Assembly plants feed their stations with sorted small parts and long rubber trims, and people still push the carts. The plants' logistics teams want a driverless train: a low battery tug that follows magnetic tape, drives under a parked shelf cart, couples by itself, tows the cart to a station and leaves it there. Workers then pick parts by hand. We supply about 50 trains a year, each one tug with one cart. The plants' own electricians maintain them, so wearing parts must be common spares.

The route is indoors, dry and level, and shared with people on foot. The tape is 30 mm wide, with RFID tags in the floor. Parts measure up to 500 x 700 x 80 mm, trims up to 650 mm long. With a dead battery, one person must be able to free the cart and push both away. ISO 3691-4 applies.

The maker is an equipment builder with machining, welding, cutting, forming and painting in house. Its suppliers cover castings, forgings, mouldings, extrusions, textiles, plating, heat treatment and electronics.

| Need | Target or limit |
|---|---|
| Payload | 24 compartments of 4 kg (96 kg), four 1 kg bundles of trim |
| Train, length x width x height | up to 2,500 x 1,150 x 2,000 mm |
| Empty mass | up to 270 kg |
| Compartment floors | 500 to 1,800 mm above the floor |
| Speed | at least 40 m/min |
| Pull to start the loaded cart | at least 300 N |
| Peak load on the coupling | 430 N |
| Tightest tape curve | 800 mm radius |
| Sideways error when coupling | ±40 mm |
| Hollow in the floor | 5 mm under a 1.5 m straightedge |
| Supply | 24 V, 6 h a charge |
| Push on a parked cart | holds 100 N |

**Design reasoning**

**What the route asks of the wheels**

The loaded cart weighs about 230 kg. At 3 % rolling resistance it needs 230 x 9.81 x 0.03 = 68 N, so the 300 N start sets the drive. Two 100 W geared motors on 150 mm wheels give 2 x 8 / 0.075 = 213 N continuously and 427 N at peak. At 100 rpm they run 47 m/min.

| Choice | Taken | Set aside | Why it loses |
|---|---|---|---|
| Drive | two wheels on a free swivel | one steered wheel with the same motor | 16 / 0.075 = 213 N at peak, under 300 N |
| Cart's fixed wheels | near the middle | under the tail | 1,390 mm behind the coupling, they cannot follow an 800 mm curve |
| Compartments | coated cloth | 1 mm steel shelves | 24 x 4.2 = 101 kg, against about 22 kg for cloth and rods; the train passes 270 kg |
| Coupling pin | spring lifts, motor lowers | motor both ways | a missed socket meets 6 / 0.0225 = 267 N instead of 1.03 x 70 = 72 N |

**Taking a long cart round an 800 mm curve**

The difference in wheel speed turns the swivel, so it needs no steering motor. The swivel stands 470 mm ahead of the tug's rear axle. On an 800 mm curve that axle runs at √(800² - 470²) = 647 mm and the pin, 690 mm ahead of the axle, at 946 mm. The cart's fixed wheels, 827 mm behind the pin, follow with the hitch bent 14°. The skirts allow 19.7°.

Fixed wheels near the middle leave the tail light. With only the rear column full, 32 kg x 0.47 m works against 130 kg x 0.15 m, which leaves little in hand. Two swivel casters under the tail therefore hang 12 mm clear and catch the cart when someone leans on it. In a hollow, the fixed wheels still bear down to 6.9 mm.

**Fitting under the cart**

The base is 40 x 40 x 2 tube with its underside at 360 mm. The tug's deck is at 295 mm and the hitch socket ends at 310 mm, so 15 mm remain. The tug is 416 mm over its side rails. The cart's swivel wheels, turned inward, come to 238 mm from the centre line, 56 mm from the tug's nose.

**Pressing the drive wheels down, and lifting them**

Two springs of about 198 N each (6.6 N/mm x 30 mm) and the unit's weight put roughly 620 N on the wheels. At a friction of 0.6 that grips 372 N. A rocker pin lets both tyres touch an uneven floor.

The unit slides on two 20 mm rods, in bushes whose centres are 133 mm apart. For pushing by hand, a worm gearmotor lifts the wheels 25 mm. This takes about 950 N, at most 950 x 0.017 = 16 N m of the 20 N m available. The crank stops at its top dead centre, where the load has no lever to turn it, so the wheels stay up without power.

**Finding the cart and holding on to it**

The tug raises its 30 mm pin behind a funnel 150 mm wide and creeps forward. The pin lifts a gravity latch and meets the socket's bow, and the latch drops behind it. The pin stands 30 mm deep. If the cart tips onto its tail casters, the socket rises about 17 mm and stays coupled.

At 430 N the pin bends by 430 x 37 / 2,650 = 6 MPa at the upper bush. Hard braking is worse: the cart runs through 5.5 mm of play onto the latch, with an estimated 2.75 kN that is still to be tested. With the hitch bent 14°, 2,750 x sin 14° = 665 N of it acts across the tug, enough to heel it. Before release the latch needs a buffer, which is not in the model yet.

**Twenty-four pockets that weigh little**

Cloth walls hang from four 16 mm bars under the top frame, 618 mm apart. Each inner bar carries about 350 N and puts 175 N on each 30 x 30 x 1.5 top rail. That makes 175 x 656 / 1,052 = 109 MPa at the bolt hole.

A loaded shelf pulls its end walls inward. Steel tubes of 12 x 1 mm, threaded through sleeves and held in racks behind the posts, take that pull. They bend, which lets the shelf sag further and eases the pull: at 30 mm of sag it is 39 x 616 / (8 x 30) = 100 N, or about 121 MPa in the tube. This needs a load test.

Four clear tubes across the front hold the trims, so a worker sees what is left.

**Pieces for 50 trains a year**

Fifty sets do not repay dies or moulds, so most shapes come from flat blanks, stock sections and the lathe.

| Pieces | Material | Process and what it asks |
|---|---|---|
| Cart frame | S235 tube | sawn and welded; most closed tubes get vent holes |
| Tug side plates, bridges, tray | S235, 4 and 5 mm | laser, brake, weld; threads masked for paint |
| Panel, side rails, wheel guard, nose box | DC01, 2 mm | laser and brake; holes keep off the bends |
| Hitch plate and latch; socket | S235 | laser; flat bar bent in one piece |
| Pin and swivel housings | 11SMnPb30 | turned, bearing seats in one chucking |
| Pivot, rocker pin | C45 | turned, journals ground |
| Tow pin | C45 | turned, induction hardened, ground |
| Guide rods; bushes | hardened shaft steel; phosphor bronze | sawn and tapped; turned |
| Pocket block | coated fabric | knife-cut, creased hot, sewn |
| Trim tubes; bumpers | polycarbonate; PVC | sawn from extrusions |
| Control board | FR4 | four layers, assembled |

Motors, wheels, casters, batteries, scanner, switchgear, 6005 bearings and the cart's floor lock are bought, so the plant can replace them from stock. The bronze bushes wear too, but are made to drawing: they miss the call for common spares until changed to catalogue sizes.

**Power, stopping and moving cables**

Two 12 V, 40 Ah gel batteries in series hold 960 Wh. Using 80 % over six hours allows a mean of 128 W.

The scanner and stop button act on two channels of a safety controller. It drops two contactors in series, and spring-applied brakes then close on both drive motors. The scanner's fields follow the swivel's angle and the wheel speeds.

Three cables cross to the swivelling unit in slack loops over a guard that covers the tyres. Rubber-covered posts end the swivel at ±90° before the loops draw tight. The cart has no wiring.

**Building it and getting back in**

The pin unit, drive unit and lift gearmotor are built onto one drive bridge on the bench. The bridge stands on two ledges in the welded chassis, placed by two dowels and held by six M6 screws. It is 3 mm clear of each side plate, so a chassis that welding has drawn narrow does not pinch it.

Then come casters, switchgear, harness, batteries and covers. For service, the covers come off, the cables are unplugged and unclipped, and the module lifts out.

On the cart, frame, casters and hitch come first. The pocket block is then hung, its rods are threaded from the side, and the tube carrier is clamped on.

**Verdict on each target**

| Target | Verdict |
|---|---|
| Payload and part sizes | to be tested with all pockets full |
| Length, width, height | met: 2,232 x 1,002 x 1,803 mm; the width includes a flexible label, without it 932 |
| Empty mass | to be weighed; estimate 250 kg, about 120 for the tug and 130 for the cart |
| Compartment floors | met: 618 to 1,622 mm at the seams, about 30 mm lower in a loaded middle |
| Speed | met on straights: 47 m/min; missed in curves, where the safety controller allows 30 m/min, and 18 m/min in the tightest; question to the buyer, to be answered before release: is that enough there? |
| Starting pull | to be tested: motors 427 N, grip about 372 N, or 332 N in a 5 mm hollow; less in curves, where the control board limits the motors' pull and it must be worked out whether 300 N is left |
| Coupling load | met in pulling along the tug, with 6 of about 300 MPa in the pin; missed in hard braking, at an estimated 2.75 kN, and across the tug, which heels at about 180 N |
| Curve | met: 14° of 19.7° used |
| Coupling error | to be tested: there is room for ±56 mm, limited by swung casters, but an unlocked cart may roll ahead before the funnel centres it, and a braked one may resist the funnel |
| Hollow | met: 6.9 mm at the cart, 6.3 mm if its shims are 1 mm out; the tug's drive wheels drop 8 mm |
| 24 V, 6 h | voltage met; hours to be tested: non-stop, 350 x 9.81 x 0.03 x 0.78 = 80 W at the tyres and 29 W of control leave 19 W for losses, so the buyer must say how much of the time is driving |
| Parked cart | missed as the tug leaves it, when about 68 N rolls the loaded cart and 130 x 9.81 x 0.03 = 38 N the empty one; to be tested once someone has set the lock by foot: 250 N on a rubber pad |
| Dead battery | to be tested: latch hook and brake levers work by hand, but the wheels then turn the gearheads; the push must be worked out, and the lift given a hand crank if it is too heavy |
| ISO 3691-4 | to be assessed and tested: stopping distances against the scanner's fields, and the performance level of each safety function |

Weak spots, all still open; the model still lacks the automatic cart brake that the second calls for:

- The tug's casters stand close together, to fit the narrow body. They hold an estimated 180 N sideways at the pin, so full peak pull with the drive turned across would heel the tug. It must take tight curves gently: the motor drivers accept a torque limit, which the control board lowers as the swivel turns. This costs starting pull in curves. Before release, heeling must be tested, also when braking with the hitch bent, and the limit set for each angle, to keep the side load at the pin well under what the tug then held.
- The cart has no automatic brake. Stations must be level, and someone releases the floor lock by foot before pickup. Before the train is released, the cart needs a brake that sets itself on uncoupling, lets go on coupling, holds 100 N and can be let off by hand. It has to be tried on an empty cart as well as a loaded one, and may make coupling stiffer.
- Some leads on the control board share a plug type, and need keyed plugs before release. Until then they are labelled, and each function is tried with the tug on blocks, its drive let down and tape under the sensor; otherwise the drive motors get no current.

design.py (build123d, millimetres) builds the pieces and their assembly, and ends with product, the parts list, where each made piece names the folder of its shop programs. Its other words: bodies: what moves as one, the first standing still; joins: how the copies of a body hold; joints: a tree, each at 0 in the pose drawn; stops: copies that meet at the end of a range; followers: pushed along until they touch; rolls: how it runs on the floor; springs: their two ends; cables: drawn only; order: each copy with the way it comes from, and how far; show: about six seconds of the product at work; along: threaded on before the wire is fixed; carries: the load of its use; yearly: how many are made in a year; spec: the ratings, loads, sizes and flows of such a product; drives: what moves each axis; tools: tool points with their payload. Part 1 of 4:

FILE: design.py
"""Tape-guided tunnel tug with its 24-pocket parts cart. The train drives toward -y; the cart's front face is y = 0."""

import math

from build123d import *


# ---- Cart frame
CART_W, CART_H = 900, 1800
CART_L = 1960
BASE, BASE_WALL, BASE_R = 40, 2, 4  # square tube of the base
POST, POST_WALL, POST_R = 30, 1.5, 3  # square tube of the upper frame
BASE_TOP, LEG_FOOT = 400, 40
TUNNEL_H = BASE_TOP - BASE
POST_L = CART_H - POST - BASE_TOP
POST_X = (CART_W - POST) / 2
CROSS_RAIL_Y = (215, 1070, 1185)
HITCH_RAIL_Y = (330, 565)
TIE_Y = (620, CART_L - 620)
VENT_D = 4  # lets the air out of a tube that is welded shut
SKIRT_T, SKIRT_TOP, SKIRT_LIP = 1.5, 374, 11
BRACKET_T, BRACKET_R, BRACKET_W, BRACKET_L, BRACKET_X = 5, 6, 110, 145, 340
FRONT_BRACKET_Y = (CROSS_RAIL_Y[0] + HITCH_RAIL_Y[0]) / 2
REAR_BRACKET_Y = (CROSS_RAIL_Y[1] + CROSS_RAIL_Y[2]) / 2
BUMPER_H, BUMPER_D, BUMPER_SEAT = 28, 15, 11
BUMPER_SCREW_X = (-428, 0, 428)
BUFFER_D, BUFFER_H, BUFFER_SEAT, BUFFER_INSET = 36, 14, 11, 20
TAPPING_PILOT = 3.8
HITCH_FERRULE, BAR_FERRULE = (14, 2.5), (12, 2.5)  # diameter and wall of the tubes that keep bolts from crushing a rail
FERRULE_PLAY = 0.2

# ---- Casters: 125 mm wheel, plate 105 x 80 with holes at 80 x 60
CASTER_D, CASTER_W, CASTER_H, CASTER_TRAIL, CASTER_PLATE = 125, 32, 155, 38, 4
CASTER_DROP = CASTER_H - CASTER_D / 2
CASTER_HOLES = [(x, y) for x in (-30, 30) for y in (-40, 40)]
# The fixed wheels stand near the middle, and swivel casters under the tail only keep the cart from tipping. On a flat floor these are shimmed to TAIL_CLEAR,
# which takes out the weldment's error; the fixed wheels then still bear in a hollow of 6 mm
TAIL_CLEAR, SHIM_T, SHIMS = 12, 2, 2  # none to four shims
TAIL_BRACKET_Y, TAIL_BRACKET_L, TAIL_BRACKET_T, TAIL_PITCH = CART_L - 200, 270, 4, 140
TAIL_CASTER_Y, LOCK_Y, TAIL_SEAT_Z = TAIL_BRACKET_Y - TAIL_PITCH / 2, TAIL_BRACKET_Y + TAIL_PITCH / 2, CASTER_H + TAIL_CLEAR + SHIMS * SHIM_T
LOCK_STROKE, LOCK_PAD_D, LOCK_PAD_T, LOCK_RAM_D, LOCK_TUBE_L = 30, 64, 14, 34, 95  # the parking brake is a floor lock, whose pedals lie in the open tail
TREAD_Y, TREAD_W, TREAD_Z = (72, CART_L - LOCK_Y), 46, -72

# ---- Pockets
CLOTH_T = 1
COLUMNS, COLUMN_PITCH = 3, 618
WALL_Y = [CART_L / 2 + (k - COLUMNS / 2) * COLUMN_PITCH for k in range(COLUMNS + 1)]
COLUMN_Y = [y + COLUMN_PITCH / 2 for y in WALL_Y[:-1]]
POCKET_H, TALL_POCKET_H, LOWEST_SHELF = 138, 176, 618
SHELF_Z = [LOWEST_SHELF + k * POCKET_H + (TALL_POCKET_H - POCKET_H) * (k > 2) for k in range(8)]
ROOF_Z, POCKET_FRONT, POCKET_BACK = 1742, 445, -425
SEAM, SHELF_DIP, SHELF_R = 15, 22, 3000  # sewn flange; the sag, as the dip of its two slopes and the radius between them
CLOTH_FOOT = LOWEST_SHELF - 6
BAR_D, SLEEVE_PLAY, SLEEVE_LAP, BAR_SLEEVE_L, NECK_ANGLE = 16, 0.1, 25, 816, 60
BAR_Z = CART_H - POST - BAR_D / 2
STIFFENER_D, STIFFENER_L, PIPING_D, LOOP_D, LOOP_L = 6, COLUMN_PITCH - 16, 6, 18, 840
ROD_D, ROD_WALL, RACK_X, RACK_T, RACK_W, RACK_END = 12, 1, 425.5, 3, 21, 11
ROD_PIN_D, ROD_PIN_L, ROD_PIN_PLAY = 3, 18, 0.3
ROD_PIN_X = [RACK_X + side * ((RACK_T + ROD_PIN_D) / 2 + ROD_PIN_PLAY) for side in (-1, 1)]  # astride the right rack; the left end floats, whatever the racks' spacing
ROD_L = 2 * (RACK_X + 16.5)  # 15 beyond each rack
ROD_Y = WALL_Y[0] - 1.5 * CLOTH_T - LOOP_D - 2 * SLEEVE_PLAY + ROD_D / 2  # the sleeve hangs on the rod's outer side
LABEL_W, LABEL_H, LABEL_X, LABEL_Z = 274, 112, 399, 1691

# ---- Tube carrier
FLAT_W, FLAT_T, CARRIER_FOOT, CARRIER_H, UPRIGHT_X = 30, 5, 860, 710, 258
TUBE_D, TUBE_WALL, TUBE_L, TUBE_PITCH, LOWEST_TUBE = 110, 3, 730, 170, 960
TUBE_Z = [LOWEST_TUBE + k * TUBE_PITCH for k in range(4)]
BAND_W, BAND_T, BAND_GAP, EAR_HOLE, EAR_END = 20, 3, 2, 68, 77
TUBE_Y = -FLAT_T - BAND_T - TUBE_D / 2
STRAP_L, STRAP_W, STRAP_T, STRAP_HOLE, STRAP_Z = 62, 20, 8, 21, (925, 1508)
TRIM_L, TRIM_H = 650, 32
LINK_WIRE, LINK_W, LINK_PITCH, LINKS = 2, 7, 16, 7

# ---- Hitch
PIN_Y, PIN_D, PIN_STROKE = 300, 30, 45
HITCH_T, HITCH_BOLT_X, HITCH_FRONT, HITCH_REAR = 6, 100, -34, 300  # ends measured from the pin
HITCH_Z = TUNNEL_H - HITCH_T
SOCKET_T, SOCKET_H, SOCKET_BORE, SOCKET_KNEE, KNEE_R, FUNNEL_W = 5, 44, 33, 130, 10, 150
# The tug raises its pin behind the funnel and creeps on. The pin lifts the latch with 2 N and meets the socket's bow; the latch drops behind it.
LATCH_T, LATCH_PLAY, LATCH_NOSE, LATCH_HEEL, LATCH_Y = 10, 0.5, 19, 140, 200  # from the pin
LATCH_FOOT, LATCH_NOSE_H, LATCH_RAKE, LATCH_Z, LATCH_BOSS = 312, 12, 3, TUNNEL_H + 12, 22  # it still covers the pin when the cart tips onto its tail casters, and the socket rises 17
LATCH_NECK, LATCH_NECK_R, LATCH_RAMP, LATCH_RAMP_Z = 56, 10, 66, LATCH_FOOT + 7  # the nose stops the cart when the tug brakes, so it keeps its depth until the ramp begins behind the neck
LATCH_PIN_D, LATCH_HOLE, LATCH_LUG_HOLE, LATCH_LUG_T = 8, 8.2, 8.3, 5
LATCH_LUG_X = LATCH_T / 2 + LATCH_PLAY + LATCH_LUG_T  # outer faces

# ---- Tug body
TUG_W, DECK_Z, NOSE_Y = 360, 295, -245
TAIL_Y = 1055
SIDE_T, SKIN_T, FLOOR_T, COVER_T = 5, 2, 4, 3  # the deck bears a foot
INNER_X = TUG_W / 2 - SIDE_T
CHEEK_KNEE_Y, CHEEK_TOE_Z, BROW_Z = -120, 236, 207
NOSE_FOOT, NOSE_TOP, NOSE_REAR, RISER_Y, RISER_TOP = 95, 180, -91, -155, 203
NOTCH_W, NOTCH_FOOT = 46, 122
NOSE_SCREWS = [(-140, 192), (-106, 192)]
LEDGE_W, LEDGE_Z, LEDGE_FRONT, LEDGE_UP, LEDGE_DOWN = 28, 230, -215, 18, 20
RAIL_SCREWS = [(y, LEDGE_Z + 10) for y in (-128, -18, 327, 672, 1017)]
DECK_FRONT, COVER_SEAM = -14, 668
COVER_X, HOOD_LUG_X = INNER_X - 1.5, INNER_X - 2  # covers and panel go into a chassis that is welded 2 narrow
LUG, LUG_T = 20, 5
LUG_X = INNER_X - LUG / 2
FRONT_LUG_Y, REAR_LUG_Y = (10, 210, 650), (688, 1030)
PANEL_SLOPE, HOOD_SLOPE, PANEL_L, HOOD_L, HOOD_PLATE_T = 20, 13, 104, 79, 1
PANEL = Pos(0, -92, 276) * Rot(PANEL_SLOPE, 0, 0)  # the ridge between hood and panel
HOOD = PANEL * Rot(HOOD_SLOPE - PANEL_SLOPE, 0, 0)
HOOD_SCREW_Y, PANEL_SCREW_Y, BUTTON_Y = 60, -94, -64  # from the ridge
HOOD_SCREW = tuple((HOOD * Pos(0, HOOD_SCREW_Y, -SKIN_T - LUG / 2)).position)[1:]
SELECTOR_X, BUTTON_X, STOP_X = (-138, -48), (-93, 102), 148
BUTTON_HOLE, LAMP_HOLE = 22.3, 16.2  # IEC 60947-5-1 panel cut-outs
DISPLAY_X, DISPLAY_Y, DISPLAY_W, DISPLAY_H = 22, -60, 70, 44
FASCIA_BACK, FASCIA_CREST, LAMP_Z, LAMP_X = -192, 250, 219, (-143, -118, 118, 143)
CHARGE_SOCKET = (116, 116)
SCANNER_W, SCANNER_FOOT, SCANNER_TOP, SCANNER_Y, SCANNER_SCREW_X, SCANNER_SCREW_Z = 100, 102, 172, -156, 33, 166
SCANNER_FACE, SCANNER_DISPLAY_X, SCANNER_DISPLAY_Z, SCANNER_LAMPS = 56, (-16, -4), (44, 64), [(-19, 37), (-10, 23)]  # from the middle of its foot
SCANNER_HOLES = [(SCANNER_Y + y, 140) for y in (-20, 8)]
READER_X, READER_Y, READER_HOLE = -115, -165, 25

# ---- Inside the tug
FRONT_BAY, FRONT_BAY_TOP = (-88, 175), 262
FLOOR_Z = CASTER_H + FLOOR_T
FRONT_CASTER_X, FRONT_CASTER_Y, REAR_CASTER_X, REAR_CASTER_Y = 105, 105, 130, 990
GROMMET_X, GROMMET_Z, GROMMET_D = 150, 228, 30
SOUNDER_X, TAIL_HOLE_X, TAIL_HOLE_Z = 18, 140, 245
DUCT_W, DUCT_H, DUCT_Y = 20, 40, (335, 585)  # along each side plate, past the drive module
CONNECTOR_X, CONNECTOR_Z, CONNECTOR_W, CONNECTOR_H, CONNECTOR_SCREW, CONNECTOR_OUT, CONNECTOR_IN = 95, 238, 44, 22, 28, 24, 14
TRAY, TRAY_FOOT, TRAY_WALL_TOP, TRAY_TAB_TOP, TRAY_TAB, CLAMP_W, CLAMP_T = (712, 922), 75, 224, 240, 28, 60, 5
BATTERY = (165, 197, 170)  # 12 V 40 Ah block
BATTERY_X, BATTERY_Y, BATTERY_Z = BATTERY[0] / 2, sum(TRAY) / 2, TRAY_FOOT + FLOOR_T
BATTERY_TOP = BATTERY_Z + BATTERY[2]
POLE_X, POLE_Y, POLE_D, POLE_H, POLE_THREAD = 50, 76, 18, 4, 12  # M6 inserts
FUSE_W, FUSE_H, RING_LUG_T, RING_LUG_L, RING_LUG_D, FUSE_BOLT_H, BOOT_WALL = 22, 10, 2, 24, 7, 10, 2.5  # a CF8 cube fuse; its boot ends 13 under the cover
CLAMP_HOLE = (TRAY[1] - TRAY[0] + TRAY_TAB) / 2 + 2
SIDE_GAP, SIDE_PAD_T, END_PAD_T, TOP_GAP, TOP_PAD_T = INNER_X - BATTERY[0], 10, 2, 7, 10  # only the top pad is squeezed, so an unclamped battery lifts out freely
CLAMP_Z, CLAMP_SPACER = BATTERY_TOP + TOP_GAP, (10, 2)
CLIP_WALL, CLIP_SCREW = 1.5, 7
MOTOR_CABLE_D, TAPE_CABLE_D = 8, 5
# The loops leave the tray's front wall level and high, so that they stay over the wheel guard's wings
CABLE_CLIPS = [(-16, 192, MOTOR_CABLE_D, -1), (24, 214, MOTOR_CABLE_D, 1), (-24, 203, TAPE_CABLE_D, 1)]  # x, z, the cable's diameter, the screw's side
DIN_L, DIN_H, DIN_SCREW_X, FRONT_DIN_Y = 240, 7.5, 60, -20  # EN 60715 rail 35 x 7.5
BOARD_W, BOARD_L, BOARD_T, BOARD_Y, SPACER_H = 200, 100, 1.6, 110, 25
BOARD_HOLES = [(x, y) for x in (-95, 0, 95) for y in (-45, 45)]
BOARD_Z = FLOOR_Z + SPACER_H

# ---- Drive bridge, cranks and tow pin
BRIDGE, BRIDGE_T, BRIDGE_TOP, BRIDGE_FOOT, APRON_FOOT, WEB_X = (240, 595), 5, 285, 205, 125, 150
BRIDGE_UNDER, BRIDGE_X, BRIDGE_LIP = BRIDGE_TOP - BRIDGE_T, INNER_X - 3, 25  # the module stands on two bars in the chassis, clear of the side plates
BRIDGE_BAR_L, BRIDGE_BAR_W, BRIDGE_BAR_T, BRIDGE_Y = 310, 20, 10, sum(BRIDGE) / 2
BRIDGE_SCREW_X, BRIDGE_SCREW_Y, DOWEL_Y, DOWEL_D, DOWEL_L = 163, (-125, 0, 125), 60, 5, 16  # drilled in one jig after welding, whatever the chassis' width
THROW, LIFT_THROW, CRANK_D, CRANK_T, CRANK_GAP, CRANK_BORE, ROLLER_D = PIN_STROKE / 2, 17, 61, 12, 6, 14, 19
WORM_PILOT, WORM_FLANGE, WORM_HOLES = 66, 76, [(-30, -30), (30, -30), (-30, 30)]
KEY_ANGLE, FLAG_R, FLAG_SCREW_L, FLAG_GAP = -15, 47, 35, 1.5  # the head of the lift crank's key screw passes a switch at each dead centre
PIN_L, PIN_PLAY = 128, 0.05
PIN_FOOT = DECK_Z + PIN_STROKE - PIN_L
PIN_CRANK_Z = PIN_FOOT + ROLLER_D / 2 - THROW
PIN_BUSH_D, PIN_BUSH_L, PIN_BUSH_FLANGE = 36, 20, 3
PRESS, BUSH_PLAY = 0.07, 0.12  # pressing a bush in takes half of its play
PIN_HOUSING_D, PIN_HOUSING_L, PIN_FLANGE_D, PIN_PCD, FLANGE_T = 48, 73, 78, 64, 8
PIN_HOUSING_Z = PIN_FOOT + PIN_BUSH_FLANGE
SHOE_T, SHOE_FRONT, TONGUE_X, TONGUE_W, SENSOR_X, SENSOR_REACH = 10, -40.5, 48, 8, 66, 18
PIN_SENSOR_Z = (PIN_FOOT - SHOE_T / 2 - PIN_STROKE, PIN_FOOT - SHOE_T / 2)
SEAT_Z, SEAT_W, SEAT_SCREW_X, SEAT_SCREW_Z = 100, 70, 22, 137
PIN_SPRING = dict(wire=2.5, outer=36, coils=10, free=142, fitted=PIN_FOOT - SHOE_T - SEAT_Z)
WASHER_D, WASHER_T = 30, 4

# ---- Drive unit
DRIVE_Y, TRACK, WHEEL_D, WHEEL_W, HUB_L, AXLE_D = 520, 250, 150, 40, 30, 18
AXLE_Z, HUB_X = WHEEL_D / 2, (TRACK - WHEEL_W) / 2
FRAME_T, FRAME_X, FRAME_TOP, FRAME_FOOT, FRAME_Y = 5, 88, 132, 28, (-55, 60)  # FRAME_X: the gearheads' faces
GEARHEAD_PILOT, GEARHEAD_HOLES = 50, [(a, b) for a in (-32, 32) for b in (-32, 32)]
ROCK_Z, ROCK_PIN_D, ROCK_LUG_T, HEAD_D, HEAD_FLATS, HEAD_GAP, HEAD_TOP = 152, 12, 8, 50, 44, 2.2, 170
ROCK_LUG_Y = HEAD_FLATS / 2 + 0.3
CLIP_Y, CLIP_T, DOG_D, DOG_L, ROCK_PLAY = ROCK_LUG_Y + ROCK_LUG_T + 0.3, 1.1, 16, 62, 0.05
PLATE_Z, PLATE_T, PLATE_REAR, LIFT, DROOP = 190, 10, 55, 25, 8
PLATE_TOP = PLATE_Z + PLATE_T
BEARING = (25, 47, 12)  # 6005
BEARING_STACK = 3 * BEARING[2]
SWIVEL_PCD, SWIVEL_SHOULDER = 72, 42
# The slide stands ahead of the wheels' sweep, where it can reach down: its bushes are 133 apart, and carry 2.7 times the pull
GUIDE_ROD_X, GUIDE_ROD_Y, GUIDE_ROD_D, GUIDE_BUSH_D, GUIDE_BUSH_L = 100, 325, 20, 23, 12
SLEEVE_D, SLEEVE_WALL, SLEEVE_L, SLEEVE_Z, SLEEVE_RING = 32, 5, 145, 108, 26
GUIDE_ROD_FOOT, GUIDE_ROD_TOP = SLEEVE_Z - DROOP, BRIDGE_UNDER
GUIDE_ROD_L = GUIDE_ROD_TOP - GUIDE_ROD_FOOT
CHEEK_X, ROD_FOOT_W, FOOT_SCREW_Y, FOOT_SCREW_Z = GUIDE_ROD_X + SLEEVE_RING + 3, 44, 12, 130  # CHEEK_X: the cheeks' inner faces
SPRING_X = 82
DRIVE_SPRING = dict(wire=4, outer=42, coils=7, free=110, fitted=BRIDGE_UNDER - PLATE_TOP)  # with the unit's weight, 620 N on the wheels
LIFT_CRANK_Z, YOKE_T, YOKE_W, YOKE_GAP, YOKE_H = 226, 8, 148, 68, 45
YOKE_WINDOW = LIFT_CRANK_Z + LIFT_THROW + ROLLER_D / 2 - LIFT - PLATE_TOP
STOP_POST_D, STOP_D, STOP_H, STOP_FOOT = 16, 22, 26, ROCK_Z - DOG_D / 2
STOP_POSTS = [(x, (STOP_D + DOG_D) / 2) for x in (-54, 54)]
ENCODER_PCD, ENCODER_FLANGE, ENCODER_H, ENCODER_THREAD, MAGNET_HUB = 50, 4, 12, 8, 3
GUARD_Y, GUARD_NOTCH, GUARD_X, GUARD_Z = (-40, 130), 42, (78, 100, 150), WHEEL_D + 6  # GUARD_X: foot and top of its slope, and its edge
GUARD_SCREWS, GUARD_HOLE_X, GUARD_HOLE_D = [(x, 51) for x in (-55, 0, 55)], 38, 40
# Each loop is clipped just short of the centre line that it crosses, so that both locks ask the same length of it
GUARD_CLIPS = [(10, 102, MOTOR_CABLE_D, -1), (-10, 82, MOTOR_CABLE_D, -1), (10, 112, TAPE_CABLE_D, 1)]  # x, y, the cable's diameter, the screw's side
GUARD_HOLES = [(math.copysign(GUARD_HOLE_X, x), y) for x, y, d, side in GUARD_CLIPS[:2]]
TAPE_BRACKET_T, TAPE_BRACKET_Y, TAPE_SCREW_X, TAPE_SCREW_Y, TAPE_SENSOR_Z = 4, -118, 32, -46, 30

CLEAR = {3: 3.4, 4: 4.5, 5: 5.5, 6: 6.6, 8: 9, 10: 11}  # clearance holes
X, Y, Z = (1, 0, 0), (0, 1, 0), (0, 0, 1)
LEFT, FRONT, DOWN = (-1, 0, 0), (0, -1, 0), (0, 0, -1)
TURN = {X: (0, 90, 0), LEFT: (0, -90, 0), Y: (-90, 0, 0), FRONT: (90, 0, 0), Z: (0, 0, 0), DOWN: (180, 0, 0)}
SIDES = (-1, 1)
ON_BASE = (Align.CENTER, Align.CENTER, Align.MIN)
CUT = Mode.SUBTRACT


# ---------------------------------------------------------------- Features that many pieces share
def at(x, y, z, way=Z):
    """A place whose z axis points this way."""
    return Pos(x, y, z) * Rot(*TURN[way])


def circle_of(d, count, first=45):
    """Points on a bolt circle."""
    return [(d / 2 * math.cos(a), d / 2 * math.sin(a)) for a in (math.radians(first + 360 * k / count) for k in range(count))]


def holes(d, spots, way=Z, length=60):
    """Holes through the piece in work, each centred on its spot."""
    with Locations(*spots):
        Cylinder(d / 2, length, rotation=TURN[way], mode=CUT)


def boss(d, start, length, way=Z, mode=Mode.ADD):
    """A round boss or bore of the piece in work, from start along way."""
    with Locations(at(*start, way)):
        Cylinder(d / 2, length, align=ON_BASE, mode=mode)


def block(xs, ys, zs, mode=Mode.ADD):
    """A block or pocket of the piece in work, between two values on each axis."""
    with Locations((min(xs), min(ys), min(zs))):
        Box(*(abs(b - a) for a, b in (xs, ys, zs)), align=Align.MIN, mode=mode)


def outline(points, r=0, plane=Plane.XY):
    """A closed sketch through the points, its corners rounded."""
    with BuildSketch() as sketch:
        Polygon(*points, align=None)
        if r:
            fillet(sketch.vertices(), r)
    return plane * sketch.sketch


def turned(points):
    """Revolves a half section of (radius, z) into the piece in work."""
    revolve(outline(points, plane=Plane.XZ), Axis.Z)


def band(start, heading, moves, t, plane):
    """The section of a strip t thick. Its middle runs from start: a number is a straight, a pair a bend of (degrees to the left, inner radius)."""
    spot, way, flanks = Vector(start), Vector(1, 0).rotate(Axis.Z, heading), ([], [])
    for move in moves:
        left = Vector(-way.Y, way.X)
        ends = [spot + left * (side * t / 2) for side in SIDES]
        if isinstance(move, tuple):
            angle, r = move
            pivot = Axis(spot + left * math.copysign(r + t / 2, angle), Z)
            swing = lambda p, share: pivot.position + (p - pivot.position).rotate(Axis.Z, angle * share)
            for flank, p in zip(flanks, ends):
                flank.append(Edge.make_three_point_arc(p, swing(p, 0.5), swing(p, 1)))
            spot, way = swing(spot, 1), way.rotate(Axis.Z, angle)
        else:
            for flank, p in zip(flanks, ends):
                flank.append(Edge.make_line(p, p + way * move))
            spot += way * move
    caps = [Edge.make_line(flanks[0][k] @ u, flanks[1][k] @ u) for k, u in ((0, 0), (-1, 1))]
    return plane * Face(Wire([caps[0], *flanks[0], caps[1], *flanks[1]]))


def folded(points, t, r, plane):
    """The section of a folded sheet whose middle runs through the points; r is the inner radius, or one for each corner."""
    legs = [Vector(b) - Vector(a) for a, b in zip(points, points[1:])]
    radii = r if isinstance(r, tuple) else (r,) * (len(legs) - 1)
    angles = [math.degrees(math.atan2(a.cross(b).Z, a.dot(b))) for a, b in zip(legs, legs[1:])]
    setbacks = [0, *((q + t / 2) * math.tan(math.radians(abs(a)) / 2) for a, q in zip(angles, radii)), 0]
    moves = []
    for k, leg in enumerate(legs):
        moves += [leg.length - setbacks[k] - setbacks[k + 1], *zip(angles[k:k + 1], radii[k:k + 1])]
    return band(points[0], math.degrees(math.atan2(legs[0].Y, legs[0].X)), moves, t, plane)


def square_tube(side, wall, r, length, mitred=False):
    """Adds a tube along x to the piece in work; mitres shorten its +y face."""
    with BuildSketch(Plane.YZ) as section:
        RectangleRounded(side, side, r)
        RectangleRounded(side - 2 * wall, side - 2 * wall, r - wall, mode=CUT)
    extrude(section.sketch, length / 2, both=True)
    for end in SIDES if mitred else ():
        tip, reach = end * (length - side) / 2, end * side
        extrude(outline([(tip + reach, -side), (tip + reach, side), (tip - reach, side)]), side, both=True, mode=CUT)


def hexagon(across, z, height, mode=Mode.ADD):
    """A hexagon head or socket of the piece in work."""
    with BuildSketch(Plane.XY.offset(z)) as section:
        RegularPolygon(across / 2, 6, major_radius=False, rotation=30)
    extrude(section.sketch, height, mode=mode)


# ---------------------------------------------------------------- Cart frame
def make_base_rail(length, mitred=False, bolts=()):
    with BuildPart() as rail:
        square_tube(BASE, BASE_WALL, BASE_R, length, mitred)
        if bolts:
            holes(HITCH_FERRULE[0] + FERRULE_PLAY, [(x, 0, 0) for x in bolts])
        else:
            holes(VENT_D, [(0, 0, -BASE / 2)], length=10)
    return rail.part


def make_base_side_rail():
    return make_base_rail(CART_L, mitred=True)


def make_base_end_rail():
    return make_base_rail(CART_W, mitred=True)


def make_cross_rail():
    return make_base_rail(CART_W - 2 * BASE)


def make_hitch_rail():
    return make_base_rail(CART_W - 2 * BASE, bolts=(-HITCH_BOLT_X, HITCH_BOLT_X))


def make_leg():
    with BuildPart() as leg:
        square_tube(BASE, BASE_WALL, BASE_R, TUNNEL_H - LEG_FOOT)
    return leg.part


def make_post(length=POST_L):
    with BuildPart() as post:
        square_tube(POST, POST_WALL, POST_R, length)
        holes(VENT_D, [(length / 2 - 60, POST / 2, 0)], Y, 10)
    return post.part


def make_top_tie():
    return make_post(CART_W - 2 * POST)


def make_top_side_rail():
    with BuildPart() as rail:
        square_tube(POST, POST_WALL, POST_R, CART_L, mitred=True)
        holes(BAR_FERRULE[0] + FERRULE_PLAY, [(y - CART_L / 2, 0, 0) for y in WALL_Y])
        holes(TAPPING_PILOT, [(end * (CART_L / 2 - BUFFER_INSET), -POST / 2, 0) for end in SIDES], Y, 10)
    return rail.part


def make_top_end_rail():
    with BuildPart() as rail:
        square_tube(POST, POST_WALL, POST_R, CART_W, mitred=True)
        holes(TAPPING_PILOT, [(x, -POST / 2, 0) for x in BUMPER_SCREW_X], Y, 10)
    return rail.part


def make_hitch_ferrule():
    return make_round(HITCH_FERRULE[0], BASE, HITCH_FERRULE[1])


def make_bar_ferrule():
    return make_round(BAR_FERRULE[0], POST, BAR_FERRULE[1])


def make_skirt():
    """Its inner face lies on x = 0."""
    mid, foot = SKIRT_T / 2, -1.5 * SKIRT_T
    with BuildPart() as skirt:
        extrude(folded([(mid, SKIRT_TOP - LEG_FOOT), (mid, foot), (SKIRT_T - SKIRT_LIP, foot)], SKIRT_T, SKIRT_T, Plane.XZ), CART_L / 2 - BASE_R, both=True)
    return skirt.part


def make_caster_bracket():
    web, mid, top = (BRACKET_L - BRACKET_T) / 2, BRACKET_T / 2, TUNNEL_H - CASTER_H
    with BuildPart() as bracket:
        extrude(folded([(-web, top), (-web, mid), (web, mid), (web, top)], BRACKET_T, BRACKET_R, Plane.YZ), BRACKET_W / 2, both=True)
        holes(CLEAR[8], CASTER_HOLES)
    return bracket.part


def make_tail_bracket():
    """Hangs under the right side rail, close behind the skirt; the origin lies midway between its two seats, for the caster and the floor lock."""
    t, web, top = TAIL_BRACKET_T, (TAIL_BRACKET_L - TAIL_BRACKET_T) / 2, TUNNEL_H - TAIL_SEAT_Z
    inner, outer = -45, CART_W / 2 - BASE_R - BRACKET_X
    with BuildPart() as bracket:
        extrude(folded([(-web, top), (-web, t / 2), (web, t / 2), (web, top)], t, t, Plane.YZ.offset(inner)), outer - inner, dir=X)
        extrude(outline([(inner, 7 * t), (outer - BASE + 2 * BASE_R, top), (inner, top)], plane=Plane.XZ), TAIL_BRACKET_L, both=True, mode=CUT)
        holes(CLEAR[8], [(x, y + end * TAIL_PITCH / 2) for end in SIDES for x, y in CASTER_HOLES], length=10)
    return bracket.part


def make_caster_shim():
    with BuildPart() as shim:
        caster_plate(SHIM_T)
        holes(50, [(0, 0)])
    return shim.part


BUMPER_SECTION = [(0, -BUMPER_H / 2), (0, BUMPER_H / 2), (3 - BUMPER_D, BUMPER_H / 2), (-BUMPER_D, BUMPER_H / 2 - 3), (-BUMPER_D, 6), (-BUMPER_SEAT, 5),
                  (-BUMPER_SEAT, -5), (-BUMPER_D, -6), (-BUMPER_D, 3 - BUMPER_H / 2), (3 - BUMPER_D, -BUMPER_H / 2)]


def make_bumper():
    """A rubbing strip with a groove for its screw heads."""
    with BuildPart() as bumper:
        extrude(outline(BUMPER_SECTION, plane=Plane.YZ), CART_W / 2 - POST_R, both=True)
        holes(CLEAR[5], [(x, 0, 0) for x in BUMPER_SCREW_X], Y)
    return bumper.part


def make_corner_buffer():
    with BuildPart() as buffer:
        boss(BUFFER_D, (0, 0, 0), BUFFER_H)
        fillet(buffer.edges().sort_by(Axis.Z)[-1], 5)
        boss(12, (0, 0, BUFFER_SEAT), BUFFER_H, mode=CUT)
        holes(5, [(0, 0)])
    return buffer.part


# ---------------------------------------------------------------- Hitch
def make_hitch_plate():
    half, wing = SOCKET_BORE / 2 + SOCKET_T + 15, HITCH_BOLT_X + 18
    edge = [(half, HITCH_FRONT), (wing, HITCH_RAIL_Y[0] - PIN_Y - 18), (wing, HITCH_REAR)]
    with BuildPart() as plate:
        extrude(outline(edge + [(-x, y) for x, y in edge[::-1]], 8), HITCH_T, dir=Z)
        with BuildSketch():  # slots, to line the socket up with the tug
            with Locations(*[(side * HITCH_BOLT_X, y - PIN_Y) for side in SIDES for y in HITCH_RAIL_Y]):
                SlotOverall(15, CLEAR[8])
        extrude(amount=HITCH_T, mode=CUT)
        block((-LATCH_T / 2 - LATCH_PLAY, LATCH_T / 2 + LATCH_PLAY), (LATCH_NOSE - 7, LATCH_HEEL), (0, HITCH_T), CUT)
    return plate.part


FUNNEL_FLARE, FUNNEL_L = (FUNNEL_W - SOCKET_BORE) / 2, HITCH_REAR - 8 - SOCKET_KNEE
FUNNEL_ANGLE = math.degrees(math.atan2(FUNNEL_FLARE, FUNNEL_L))
KNEE_SETBACK = (KNEE_R + SOCKET_T / 2) * math.tan(math.radians(FUNNEL_ANGLE) / 2)
SOCKET_START = ((FUNNEL_W + SOCKET_T) / 2, SOCKET_KNEE + FUNNEL_L)
FUNNEL_LEG, SOCKET_LEG = math.hypot(FUNNEL_FLARE, FUNNEL_L) - KNEE_SETBACK, SOCKET_KNEE - KNEE_SETBACK


def make_hitch_socket():
    """One flat bar forms the funnel, the lane and the bow on which the pin pulls."""
    side = [FUNNEL_LEG, (FUNNEL_ANGLE, KNEE_R), SOCKET_LEG]
    with BuildPart() as socket:
        extrude(band(SOCKET_START, -90 - FUNNEL_ANGLE, [*side, (-180, SOCKET_BORE / 2), *side[::-1]], SOCKET_T, Plane.XY), SOCKET_H, dir=Z)
    return socket.part


def make_hitch_latch():
    """Hangs below the pin's top only in the straight lane, and rests with its heel on the plate. A finger lifts it by its hook, to push the cart off a dead tug."""
    boss_r, nose_top = LATCH_BOSS / 2, LATCH_FOOT + LATCH_NOSE_H
    under = [(LATCH_NOSE + LATCH_RAKE, LATCH_FOOT), (LATCH_NOSE + 10, LATCH_FOOT), (LATCH_RAMP, LATCH_RAMP_Z),
             (LATCH_HEEL - 3, TUNNEL_H), (LATCH_HEEL + 12, TUNNEL_H), (LATCH_HEEL + 18, LATCH_Z - boss_r), (LATCH_Y, LATCH_Z - boss_r)]
    hook = [(110, LATCH_Z + boss_r), (110, BASE_TOP), (70, BASE_TOP), (70, BASE_TOP - 10), (98, BASE_TOP - 10), (98, LATCH_Z)]
    with BuildPart() as latch:
        with BuildSketch(Plane.YZ):
            Polygon(*under, (LATCH_Y, LATCH_Z + boss_r), *hook, (LATCH_NECK, nose_top + 4), (LATCH_NOSE, nose_top), align=None)
            fillet([corner for corner in vertices() if corner.Y >= LATCH_Z and corner.X < LATCH_Y], 3)
            fillet(vertices().sort_by_distance((LATCH_NECK, nose_top))[0], LATCH_NECK_R)
            with Locations((LATCH_Y, LATCH_Z)):
                Circle(boss_r)
                Circle(LATCH_HOLE / 2, mode=CUT)
        extrude(amount=LATCH_T / 2, both=True)
    return latch.part


def make_latch_lug():
    foot = TUNNEL_H - LATCH_Z
    with BuildPart() as lug:
        with BuildSketch(Plane.YZ):
            Polygon((-16, foot), (16, foot), (11, 12), (-11, 12), align=None)
            fillet(vertices().group_by(Axis.Y)[-1], 8)
            Circle(LATCH_LUG_HOLE / 2, mode=CUT)
        extrude(amount=LATCH_LUG_T / 2, both=True)
    return lug.part


LATCH_GRIP, LATCH_CLIP = 2 * LATCH_LUG_X + 0.5, (14, 7, 0.9)  # DIN 6799 7


def make_latch_pin():
    """z = 0 is the underside of its head."""
    r, groove, end = LATCH_PIN_D / 2, LATCH_CLIP[1] / 2, LATCH_GRIP + LATCH_CLIP[2] + 0.04
    with BuildPart() as pin:
        turned([(0, 2), (6, 2), (6, 0), (r, 0), (r, -LATCH_GRIP), (groove, -LATCH_GRIP), (groove, -end), (r, -end), (r, -end - 2), (r - 1, -end - 3), (0, -end - 3)])
    return pin.part


# ---------------------------------------------------------------- Pockets
NECK_R, SLEEVE_R = 1.5 * CLOTH_T, BAR_D / 2 + SLEEVE_PLAY + CLOTH_T / 2  # to the middle of the cloth
NECK_SIN, NECK_COS = math.sin(math.radians(NECK_ANGLE)), math.cos(math.radians(NECK_ANGLE))
NECK_L = (SLEEVE_R * NECK_COS - NECK_R * (1 - NECK_COS) - CLOTH_T) / NECK_SIN
NECK_DROP = (SLEEVE_R + NECK_R) * NECK_SIN + NECK_L * NECK_COS


def make_bar_sleeve():
    """Folded over a hanging bar. Its two laps take the wall between them, and are sewn through in two rows."""
    side = [SLEEVE_LAP, (NECK_ANGLE, CLOTH_T), NECK_L]
    with BuildPart() as sleeve:
        extrude(band((-CLOTH_T, -NECK_DROP - SLEEVE_LAP), 90, [*side, (-180 - 2 * NECK_ANGLE, BAR_D / 2 + SLEEVE_PLAY), *side[::-1]], CLOTH_T, Plane.YZ), BAR_SLEEVE_L / 2, both=True)
    return sleeve.part


def make_pocket_wall():
    """z = 0 is the axis of its bar."""
    with BuildPart() as wall:
        block((-POCKET_FRONT, POCKET_FRONT), (-CLOTH_T / 2, CLOTH_T / 2), (CLOTH_FOOT - BAR_Z, -NECK_DROP))
    return wall.part


def make_rod_sleeve():
    """Goes round its rod and back onto its own tail; both plies of that lap are sewn to the wall."""
    r = LOOP_D / 2 + SLEEVE_PLAY
    tail, back = SLEEVE_LAP + r + CLOTH_T / 2 + NECK_R, r - CLOTH_T / 2 - NECK_R - SLEEVE_PLAY
    with BuildPart() as sleeve:
        extrude(band((0, tail), -90, [tail, (270, r), back, (-90, CLOTH_T), SLEEVE_LAP], CLOTH_T, Plane.YZ), LOOP_L / 2, both=True)
    return sleeve.part


CLOTH_HALF = COLUMN_PITCH / 2 - CLOTH_T
POCKET_DEPTH, POCKET_X = POCKET_FRONT - POCKET_BACK, (POCKET_FRONT + POCKET_BACK) / 2
SHELF_SLOPE = math.degrees(math.atan2(SHELF_DIP, CLOTH_HALF))
SHELF_SAG = SHELF_DIP - (SHELF_R + CLOTH_T / 2) * (1 / math.cos(math.radians(SHELF_SLOPE)) - 1)
STIFFENER_R = SHELF_R + CLOTH_T + STIFFENER_D / 2
STIFFENER_LEG = STIFFENER_L / 2 - STIFFENER_R * math.radians(SHELF_SLOPE)


def make_shelf():
    points = [(-CLOTH_HALF, SEAM), (-CLOTH_HALF, 0), (0, -SHELF_DIP), (CLOTH_HALF, 0), (CLOTH_HALF, SEAM)]
    with BuildPart() as shelf:
        extrude(folded(points, CLOTH_T, (2, SHELF_R, 2), Plane.YZ), POCKET_DEPTH / 2, both=True)
    return shelf.part


def make_cloth_panel(length, half=CLOTH_HALF):
    """A flat panel with a seam flange turned down on two edges."""
    mid = -CLOTH_T / 2
    with BuildPart() as panel:
        extrude(folded([(-half, -SEAM), (-half, mid), (half, mid), (half, -SEAM)], CLOTH_T, 2, Plane.YZ), length / 2, both=True)
    return panel.part


def make_pocket_roof():
    """Lies between the laps of two bar sleeves."""
    return make_cloth_panel(POCKET_DEPTH, CLOTH_HALF - CLOTH_T)


def make_pocket_back():
    return make_cloth_panel(ROOF_Z - LOWEST_SHELF + SHELF_DIP)


def stiffener_path():
    """Follows the sag under a shelf's front edge; its lowest point is the origin."""
    with BuildLine(Plane.YZ) as path:
        bow = CenterArc((0, STIFFENER_R), STIFFENER_R, -90 - SHELF_SLOPE, 2 * SHELF_SLOPE)
        PolarLine(bow @ 0, STIFFENER_LEG, 180 - SHELF_SLOPE)
        PolarLine(bow @ 1, STIFFENER_LEG, SHELF_SLOPE)
    return path.wire()


def make_stiffener():
    path = stiffener_path()
    with BuildPart() as rod:
        with BuildSketch(Plane(path @ 0, z_dir=path % 0)):
            Circle(STIFFENER_D / 2)
        sweep(path=path)
    return rod.part


def make_round(d, length, wall=0):
    """A length of round stock along x."""
    with BuildPart() as stock:
        boss(d, (-length / 2, 0, 0), length, X)
        if wall:
            holes(d - 2 * wall, [(0, 0, 0)], X, length)
    return stock.part


def make_sleeve_rod():
    with BuildPart() as rod:
        add(make_round(ROD_D, ROD_L, ROD_WALL))
        holes(ROD_PIN_D, [(x, 0, 0) for x in ROD_PIN_X])
    return rod.part


def make_piping():
    return make_round(PIPING_D, ROOF_Z - CLOTH_FOOT)


def make_hanging_bar():
    with BuildPart() as bar:
        add(make_round(BAR_D, CART_W))
        holes(6, [(side * POST_X, 0, 0) for side in SIDES])
    return bar.part


def make_rod_rack():
    """Stands behind a post, on y = 0, and takes the pull of the loaded shelves from the sleeve rods."""
    with BuildPart() as rack:
        block((-RACK_T / 2, RACK_T / 2), (0, RACK_W), (SHELF_Z[0] - RACK_END, SHELF_Z[-1] + RACK_END))
        holes(ROD_D + 0.5, [(0, ROD_Y - POST, z) for z in SHELF_Z], X)
        for z in STRAP_Z:
            block((-RACK_T, RACK_T), (0, STRAP_T + 1), (z - STRAP_W / 2 - 2, z + STRAP_W / 2 + 2), CUT)
    return rack.part


def make_rod_pin():
    """Keeps the rod in the rack."""
    return make_ring(ROD_PIN_D, ROD_PIN_D - 1.2, ROD_PIN_L, 0.2)


def make_rod_plug():
    cap, stem = ROD_D / 2 + 2, ROD_D / 2 - ROD_WALL + 0.4
    with BuildPart() as plug:
        turned([(0, 3), (cap - 1, 3), (cap, 2), (cap, 0), (stem, 0), (stem, -9), (stem - 1, -10), (0, -10)])
    return plug.part


def make_label():
    with BuildPart() as label:
        with BuildSketch():
            RectangleRounded(LABEL_W, LABEL_H, 2)
        extrude(amount=CLOTH_T)
    return label.part


def make_route_tag():
    with BuildPart() as tag:
        extrude(outline([(0, 20), (4, -54), (105, -22), (172, -32), (160, 20)], 2), CLOTH_T, dir=Z)
    return tag.part


# ---------------------------------------------------------------- Tube carrier
def make_flat(length, width, t, d=0, spots=()):
    """Flat bar along x, lying on z = 0, with holes of diameter d."""
    with BuildPart() as flat:
        Box(length, width, t, align=ON_BASE)
        if d:
            holes(d, [(x, 0) for x in spots])
    return flat.part


def make_carrier_rail():
    return make_flat(CART_W, FLAT_W, FLAT_T)


def make_carrier_upright():
    return make_flat(CARRIER_H - 2 * FLAT_W, FLAT_W, FLAT_T)


def make_front_strap():
    return make_flat(STRAP_L, STRAP_W, STRAP_T, CLEAR[6], (-STRAP_HOLE, STRAP_HOLE))


def make_back_strap():
    return make_flat(STRAP_L, STRAP_W, STRAP_T, 6, (-STRAP_HOLE, STRAP_HOLE))


def make_clamp_half(hole):
    """Half a band on the +y side of its tube. The ears of a pair stay BAND_GAP apart, so their screws squeeze the tube."""
    ear, wrap, knee = (BAND_GAP + BAND_T) / 2, 80, 1.5 * BAND_T
    big, a = (TUBE_D + BAND_T) / 2, math.radians(wrap)
    lead = (big * math.cos(a) - ear - knee * (1 - math.cos(a))) / math.sin(a)
    flat = EAR_END - (big + knee) * math.sin(a) - lead * math.cos(a)
    moves = [flat, (-wrap, BAND_T), lead, (2 * wrap, TUBE_D / 2), lead, (-wrap, BAND_T), flat]
    with BuildPart() as half:
        extrude(band((ear, -EAR_END), 90, moves, BAND_T, Plane.YZ), BAND_W / 2, both=True)
        holes(hole, [(0, 0, side * EAR_HOLE) for side in SIDES], Y, 20)
    return half.part


def make_clamp_saddle():
    """Tapped, so that the band can be set with one hand; a nut behind each ear then locks the screw and lengthens its thread."""
    return make_clamp_half(5)


def make_clamp_band():
    return make_clamp_half(CLEAR[5])


def make_clear_tube():
    return make_round(TUBE_D, TUBE_L, TUBE_WALL)


def make_trim_bundle():
    """The long black mouldings that a tube carries."""
    r = TUBE_D / 2 - TUBE_WALL
    with BuildPart() as bundle:
        boss(2 * r - 0.1, (-TRIM_L / 2, 0, -0.05), TRIM_L, X)
        block((-TRIM_L, TRIM_L), (-r, r), (TRIM_H - r, r), CUT)
        for y in (-24, -8, 8, 24):
            block((-TRIM_L, TRIM_L), (y - 2, y + 2), (TRIM_H - r - 12, 0), CUT)
    return bundle.part


def make_keeper_chain():
    """Hangs from the origin."""
    with BuildPart() as chain:
        for k in range(LINKS):
            with BuildSketch((Plane.YZ if k % 2 else Plane.XZ).shift_origin((0, 0, -LINK_PITCH / 2 - k * (LINK_PITCH + 0.2)))) as link:
                SlotOverall(LINK_PITCH + 2 * LINK_WIRE, LINK_W + 2 * LINK_WIRE, rotation=90)
                SlotOverall(LINK_PITCH, LINK_W, rotation=90, mode=CUT)
            extrude(amount=LINK_WIRE / 2, both=True)
    return chain.part


# ---------------------------------------------------------------- Casters; the origin is the middle of the plate's top
def caster_plate(t=CASTER_PLATE):
    with BuildSketch() as plate:
        RectangleRounded(80, 105, 8)
        with Locations(*CASTER_HOLES):
            Circle(CLEAR[8] / 2, mode=CUT)
    extrude(plate.sketch, -t)


def caster_legs(top, trail):
    cheek = [(-26, top), (26, top), (trail + 13, -CASTER_DROP), (trail + 7, -CASTER_DROP - 12), (trail - 9, -CASTER_DROP - 12)]
    for side in SIDES:
        extrude(outline(cheek, plane=Plane.YZ.offset(side * 19.5)), 1.5, both=True)
        boss(16, (side * 21, trail, -CASTER_DROP), 2, (side, 0, 0))
    boss(12, (-20, trail, -CASTER_DROP), 40, X)


def make_caster_plate():
    with BuildPart() as plate:
        caster_plate()
        boss(64, (0, 0, -CASTER_PLATE), 6, DOWN)
        boss(16, (0, 0, -10), 12.1, DOWN)
        boss(24, (0, 0, -22.1), 3, DOWN)
    return plate.part


def make_caster_fork():
    with BuildPart() as fork:
        boss(68, (0, 0, -10), 12, DOWN)
        caster_legs(-20, CASTER_TRAIL)
        holes(16.1, [(0, 0, -16)], length=14)
    return fork.part


def make_fixed_fork():
    with BuildPart() as fork:
        caster_plate()
        caster_legs(-CASTER_PLATE, 0)
    return fork.part


def make_caster_wheel():
    r, w = CASTER_D / 2, CASTER_W / 2
    half = [(6.05, 17.8), (15, 17.8), (17, 6), (r - 20, 6), (r - 17, w), (r, w)]
    with BuildPart() as wheel:
        turned(half + [(a, -b) for a, b in half[::-1]])
        fillet(wheel.edges().filter_by(GeomType.CIRCLE).group_by(Edge.radius)[-1], 8)
    return wheel.part

def pedal(side, root):
    """An arm on this side of the floor lock's middle, from the height root to its tread."""
    arm = [(8, root), (30, root), (TREAD_Y[0] + 20, TREAD_Z - 10), (TREAD_Y[0] + 20, TREAD_Z - 1), (TREAD_Y[0], TREAD_Z - 1), (30, root + 12), (8, root + 12)]
    extrude(outline(arm, plane=Plane.YZ.offset(side * 8)), 3, both=True)
    extrude(outline([(side * x, y) for x, y in ((3, TREAD_Y[0]), (3 + TREAD_W, TREAD_Y[0]), (3 + TREAD_W, TREAD_Y[1]), (3, TREAD_Y[1]))], 5, Plane.XY.offset(TREAD_Z)), 4, dir=DOWN)


def make_floor_lock():
    with BuildPart() as lock:
        caster_plate()
        boss(LOCK_RAM_D + 8, (0, 0, -CASTER_PLATE), LOCK_TUBE_L, DOWN)
        pedal(1, -LOCK_TUBE_L)
        boss(LOCK_RAM_D + 0.2, (0, 0, -CASTER_PLATE), LOCK_TUBE_L, DOWN, CUT)
    return lock.part


def make_floor_lock_foot():
    """Trodden down, it latches, and its spring presses the pad on the floor."""
    sole = LOCK_STROKE - TAIL_SEAT_Z
    with BuildPart() as foot:
        boss(LOCK_PAD_D, (0, 0, sole), LOCK_PAD_T)
        boss(LOCK_RAM_D, (0, 0, sole), -sole - CASTER_PLATE)
        pedal(-1, sole + LOCK_PAD_T)
    return foot.part


# ---------------------------------------------------------------- Tug chassis; origins lie on the floor under the cart's front, on the centre line
def make_side_plate():
    shape = [(NOSE_Y, BROW_Z), (RISER_Y, BROW_Z), (RISER_Y, CASTER_H), (TAIL_Y, CASTER_H), (TAIL_Y, DECK_Z), (CHEEK_KNEE_Y, DECK_Z), (NOSE_Y, CHEEK_TOE_Z)]
    with BuildPart() as plate:
        extrude(outline(shape, 3, Plane.YZ), SIDE_T / 2, both=True)
        holes(5, [(0, y, z) for y, z in [*RAIL_SCREWS, *NOSE_SCREWS, HOOD_SCREW]], X)
    return plate.part


def make_lug(hole=5):
    """Welded by its -x end; z = 0 is the face that a cover lies on."""
    with BuildPart() as lug:
        block((-LUG / 2, LUG / 2), (-LUG / 2, LUG / 2), (-LUG_T, 0))
        holes(hole, [(0, 0)])
    return lug.part


def make_hood_lug():
    """Floats on the end of a screw that is tapped into the side plate; the panel's front screws clamp it."""
    return make_lug(CLEAR[5])


def make_front_bridge():
    front, rear, mid = FRONT_BAY[0] + FLOOR_T / 2, FRONT_BAY[1] - FLOOR_T / 2, CASTER_H + FLOOR_T / 2
    with BuildPart() as bridge:
        extrude(folded([(front, FRONT_BAY_TOP), (front, mid), (rear, mid), (rear, FRONT_BAY_TOP)], FLOOR_T, FLOOR_T, Plane.YZ), INNER_X, both=True)
        holes(CLEAR[8], [(side * FRONT_CASTER_X + x, FRONT_CASTER_Y + y, mid) for side in SIDES for x, y in CASTER_HOLES])
        holes(GROMMET_D, [(side * GROMMET_X, y, GROMMET_Z) for side in SIDES for y in (front, rear)], Y)
        holes(LAMP_HOLE, [(SOUNDER_X, front, GROMMET_Z)], Y)
        holes(4, [(side * DIN_SCREW_X, FRONT_DIN_Y, mid) for side in SIDES])
        holes(3, [(x, BOARD_Y + y, mid) for x, y in BOARD_HOLES])
        with Locations((CONNECTOR_X, rear, CONNECTOR_Z)):
            Box(CONNECTOR_W + 0.5, 10, CONNECTOR_H + 0.5, mode=CUT)
        holes(4, [(CONNECTOR_X + side * CONNECTOR_SCREW, rear, CONNECTOR_Z) for side in SIDES], Y, 10)
    return bridge.part


def make_battery_tray():
    front, rear, mid, top = TRAY[0] + FLOOR_T / 2, TRAY[1] - FLOOR_T / 2, TRAY_FOOT + FLOOR_T / 2, TRAY_TAB_TOP - FLOOR_T / 2
    hat = [(TRAY[0] - TRAY_TAB, top), (front, top), (front, mid), (rear, mid), (rear, top), (TRAY[1] + TRAY_TAB, top)]
    with BuildPart() as tray:
        extrude(folded(hat, FLOOR_T, FLOOR_T, Plane.YZ), INNER_X, both=True)
        for side in SIDES:  # cables cross the walls beside the clamp's tabs
            block((side * CLAMP_W / 2, side * TUG_W), (0, TAIL_Y), (TRAY_WALL_TOP, DECK_Z), CUT)
        holes(CLEAR[5], [(0, BATTERY_Y + end * CLAMP_HOLE, top) for end in SIDES], length=10)
        holes(4, [(x, front, z + side * (d / 2 + CLIP_SCREW)) for x, z, d, side in CABLE_CLIPS], Y, 10)
    return tray.part


def make_rear_bridge():
    tail, mid = TAIL_Y - FLOOR_T / 2, CASTER_H + FLOOR_T / 2
    with BuildPart() as bridge:
        extrude(folded([(TRAY[1], mid), (tail, mid), (tail, DECK_Z - COVER_T)], FLOOR_T, FLOOR_T, Plane.YZ), INNER_X, both=True)
        holes(CLEAR[8], [(side * REAR_CASTER_X + x, REAR_CASTER_Y + y, mid) for side in SIDES for x, y in CASTER_HOLES])
        holes(4, [(side * DIN_SCREW_X, REAR_CASTER_Y, mid) for side in SIDES])
        holes(BUTTON_HOLE, [(-TAIL_HOLE_X, tail, TAIL_HOLE_Z)], Y)
    return bridge.part


def make_battery_clamp():
    return make_flat(TRAY[1] - TRAY[0] + 2 * TRAY_TAB, CLAMP_W, CLAMP_T, CLEAR[5], (-CLAMP_HOLE, CLAMP_HOLE))


def make_clamp_spacer():
    return make_round(CLAMP_SPACER[0], CLAMP_Z - TRAY_TAB_TOP, CLAMP_SPACER[1])


def make_side_pad():
    return make_flat(150, 50, SIDE_PAD_T)


def make_end_pad():
    return make_flat(280, 50, END_PAD_T)


def make_top_pad():
    return make_flat(150, 50, TOP_PAD_T)


# ---------------------------------------------------------------- Tug skin
def make_right_side_rail():
    mid = SKIN_T / 2
    points = [(mid, LEDGE_Z + LEDGE_UP), (mid, LEDGE_Z - mid), (LEDGE_W - mid, LEDGE_Z - mid), (LEDGE_W - mid, LEDGE_Z - LEDGE_DOWN)]
    with BuildPart() as rail:
        extrude(folded(points, SKIN_T, SKIN_T, Plane.XZ.offset(-LEDGE_FRONT)), TAIL_Y - LEDGE_FRONT, dir=Y)
        holes(CLEAR[5], [(0, y, z) for y, z in RAIL_SCREWS], X, 10)
    return rail.part


def make_left_side_rail():
    with BuildPart() as rail:
        mirror(make_right_side_rail(), Plane.YZ)
    return rail.part


def make_cover(front, rear, screws, pin=False):
    with BuildPart() as cover:
        extrude(outline([(-COVER_X, front), (COVER_X, front), (COVER_X, rear), (-COVER_X, rear)], 2), COVER_T, dir=Z)
        holes(CLEAR[5], [(side * LUG_X, y) for side in SIDES for y in screws])
        if pin:
            holes(PIN_D + 8, [(0, PIN_Y)])
    return cover.part


def make_front_cover():
    return make_cover(DECK_FRONT, COVER_SEAM - 0.5, FRONT_LUG_Y, pin=True)


def make_battery_cover():
    return make_cover(COVER_SEAM + 0.5, TAIL_Y, REAR_LUG_Y)


def make_control_panel():
    """Panel and hood in one sheet; the origin is on the ridge between them."""
    kink, mid = PANEL_SLOPE - HOOD_SLOPE, SKIN_T / 2
    ridge = -mid * math.tan(math.radians(kink / 2))
    hood_end = Vector(ridge, -mid) + Vector(HOOD_L, 0).rotate(Axis.Z, -kink)
    with BuildPart() as panel:
        extrude(folded([(-PANEL_L, -mid), (ridge, -mid), hood_end], SKIN_T, SKIN_T, Plane.YZ), COVER_X, both=True)
        holes(BUTTON_HOLE, [(x, BUTTON_Y) for x in (*SELECTOR_X, *BUTTON_X, STOP_X)])
        holes(CLEAR[5], [(side * LUG_X, PANEL_SCREW_Y) for side in SIDES])
        block((DISPLAY_X - DISPLAY_W / 2, DISPLAY_X + DISPLAY_W / 2), (DISPLAY_Y - DISPLAY_H / 2, DISPLAY_Y + DISPLAY_H / 2), (-5, 5), CUT)
    return panel.part


def make_hood_plate():
    with BuildPart() as plate:
        extrude(outline([(-48, 72), (-42, 12), (-28, 12), (-22, 26), (-6, 26), (2, 7), (28, 7), (26, 72)], 3), HOOD_PLATE_T, dir=Z)
    return plate.part


def make_fascia():
    face = NOSE_Y + SKIN_T / 2
    points = [(face, BROW_Z), (face, CHEEK_TOE_Z - 1), (FASCIA_BACK, FASCIA_CREST), (FASCIA_BACK, FASCIA_CREST - 16)]
    with BuildPart() as fascia:
        extrude(folded(points, SKIN_T, SKIN_T, Plane.YZ), COVER_X, both=True)
        holes(LAMP_HOLE, [(x, face, LAMP_Z) for x in LAMP_X], Y, 10)
        holes(CLEAR[5], [(side * LUG_X, face, LAMP_Z) for side in SIDES], Y, 10)
    return fascia.part


def notch_section():
    """The opening through which the scanner's display is read."""
    return outline([(-NOTCH_W / 2, NOTCH_FOOT), (NOTCH_W / 2, NOTCH_FOOT), (NOTCH_W / 2, DECK_Z), (-NOTCH_W / 2, DECK_Z)], 12, Plane.XZ.offset(-NOSE_Y))


def make_nose_box():
    t, mid, wall = SKIN_T, NOSE_FOOT + SKIN_T / 2, (TUG_W + SKIN_T) / 2
    front, rear, bend = NOSE_Y + t / 2, NOSE_REAR - t / 2, 3 * t  # bend: how far the flanges stay from a corner
    with BuildPart() as box:
        extrude(folded([(front, NOSE_TOP), (front, mid), (rear, mid), (rear, CASTER_H - 2)], t, t, Plane.YZ), wall + t / 2 - bend, both=True)
        extrude(folded([(-wall, NOSE_TOP), (-wall, mid), (wall, mid), (wall, NOSE_TOP)], t, t, Plane.XZ.offset(-NOSE_Y - bend)), NOSE_REAR - NOSE_Y - 2 * bend, dir=Y)
        block((-wall - t / 2, wall + t / 2), (NOSE_Y, NOSE_Y + t), (NOSE_FOOT + bend, NOSE_TOP))
        for side in SIDES:
            flank = (side * (wall - t / 2), side * (wall + t / 2))
            block(flank, (NOSE_Y + t + 0.3, NOSE_REAR), (NOSE_FOOT + bend, NOSE_TOP))
            block(flank, (RISER_Y, NOSE_REAR), (NOSE_TOP, RISER_TOP))
        extrude(notch_section(), 5, both=True, mode=CUT)
        holes(CLEAR[5], [(0, y, z) for y, z in NOSE_SCREWS], X, 2 * TUG_W)
        holes(CLEAR[5], [(side * SCANNER_SCREW_X, front, SCANNER_SCREW_Z) for side in SIDES], Y, 10)
        holes(LAMP_HOLE, [(CHARGE_SOCKET[0], front, CHARGE_SOCKET[1])], Y, 10)
        holes(CLEAR[5], [(READER_X + side * READER_HOLE, READER_Y, mid) for side in SIDES], length=10)
        holes(10, [(READER_X, READER_Y, mid)], length=10)
    return box.part


def make_scanner_bracket():
    web, arm, end = NOSE_Y + 1.5 * SKIN_T, (SCANNER_W + SKIN_T) / 2, SCANNER_HOLES[1][0] + 10
    with BuildPart() as bracket:
        extrude(folded([(-arm, end), (-arm, web), (arm, web), (arm, end)], SKIN_T, SKIN_T, Plane.XY.offset(SCANNER_FOOT + 2)), SCANNER_TOP - SCANNER_FOOT + 2, dir=Z)
        extrude(notch_section(), 6, both=True, mode=CUT)
        holes(CLEAR[5], [(side * SCANNER_SCREW_X, web, SCANNER_SCREW_Z) for side in SIDES], Y, 10)
        holes(CLEAR[5], [(0, *SCANNER_HOLES[0])], X, TUG_W)
        with BuildSketch(Plane.YZ):  # sets the scanner's tilt
            with Locations(SCANNER_HOLES[1]):
                SlotOverall(10, CLEAR[5], rotation=90)
        extrude(amount=SCANNER_W, both=True, mode=CUT)
    return bracket.part


# ---------------------------------------------------------------- Drive bridge, cranks and tow pin
PIN_MOTOR = at(0, BRIDGE[0], PIN_CRANK_Z, Y) * Rot(0, 0, 180)  # z: the shaft, y: up
LIFT_MOTOR = at(0, BRIDGE[1], LIFT_CRANK_Z, FRONT)
LIFT_SENSORS = [LIFT_MOTOR * Pos(x, y) for x, y in circle_of(2 * FLAG_R, 2, KEY_ANGLE)]  # down, up
BRIDGE_SCREWS = [(side * BRIDGE_SCREW_X, BRIDGE_Y + y) for side in SIDES for y in BRIDGE_SCREW_Y]
BRIDGE_DOWELS = [(side * BRIDGE_SCREW_X, BRIDGE_Y + side * DOWEL_Y) for side in SIDES]
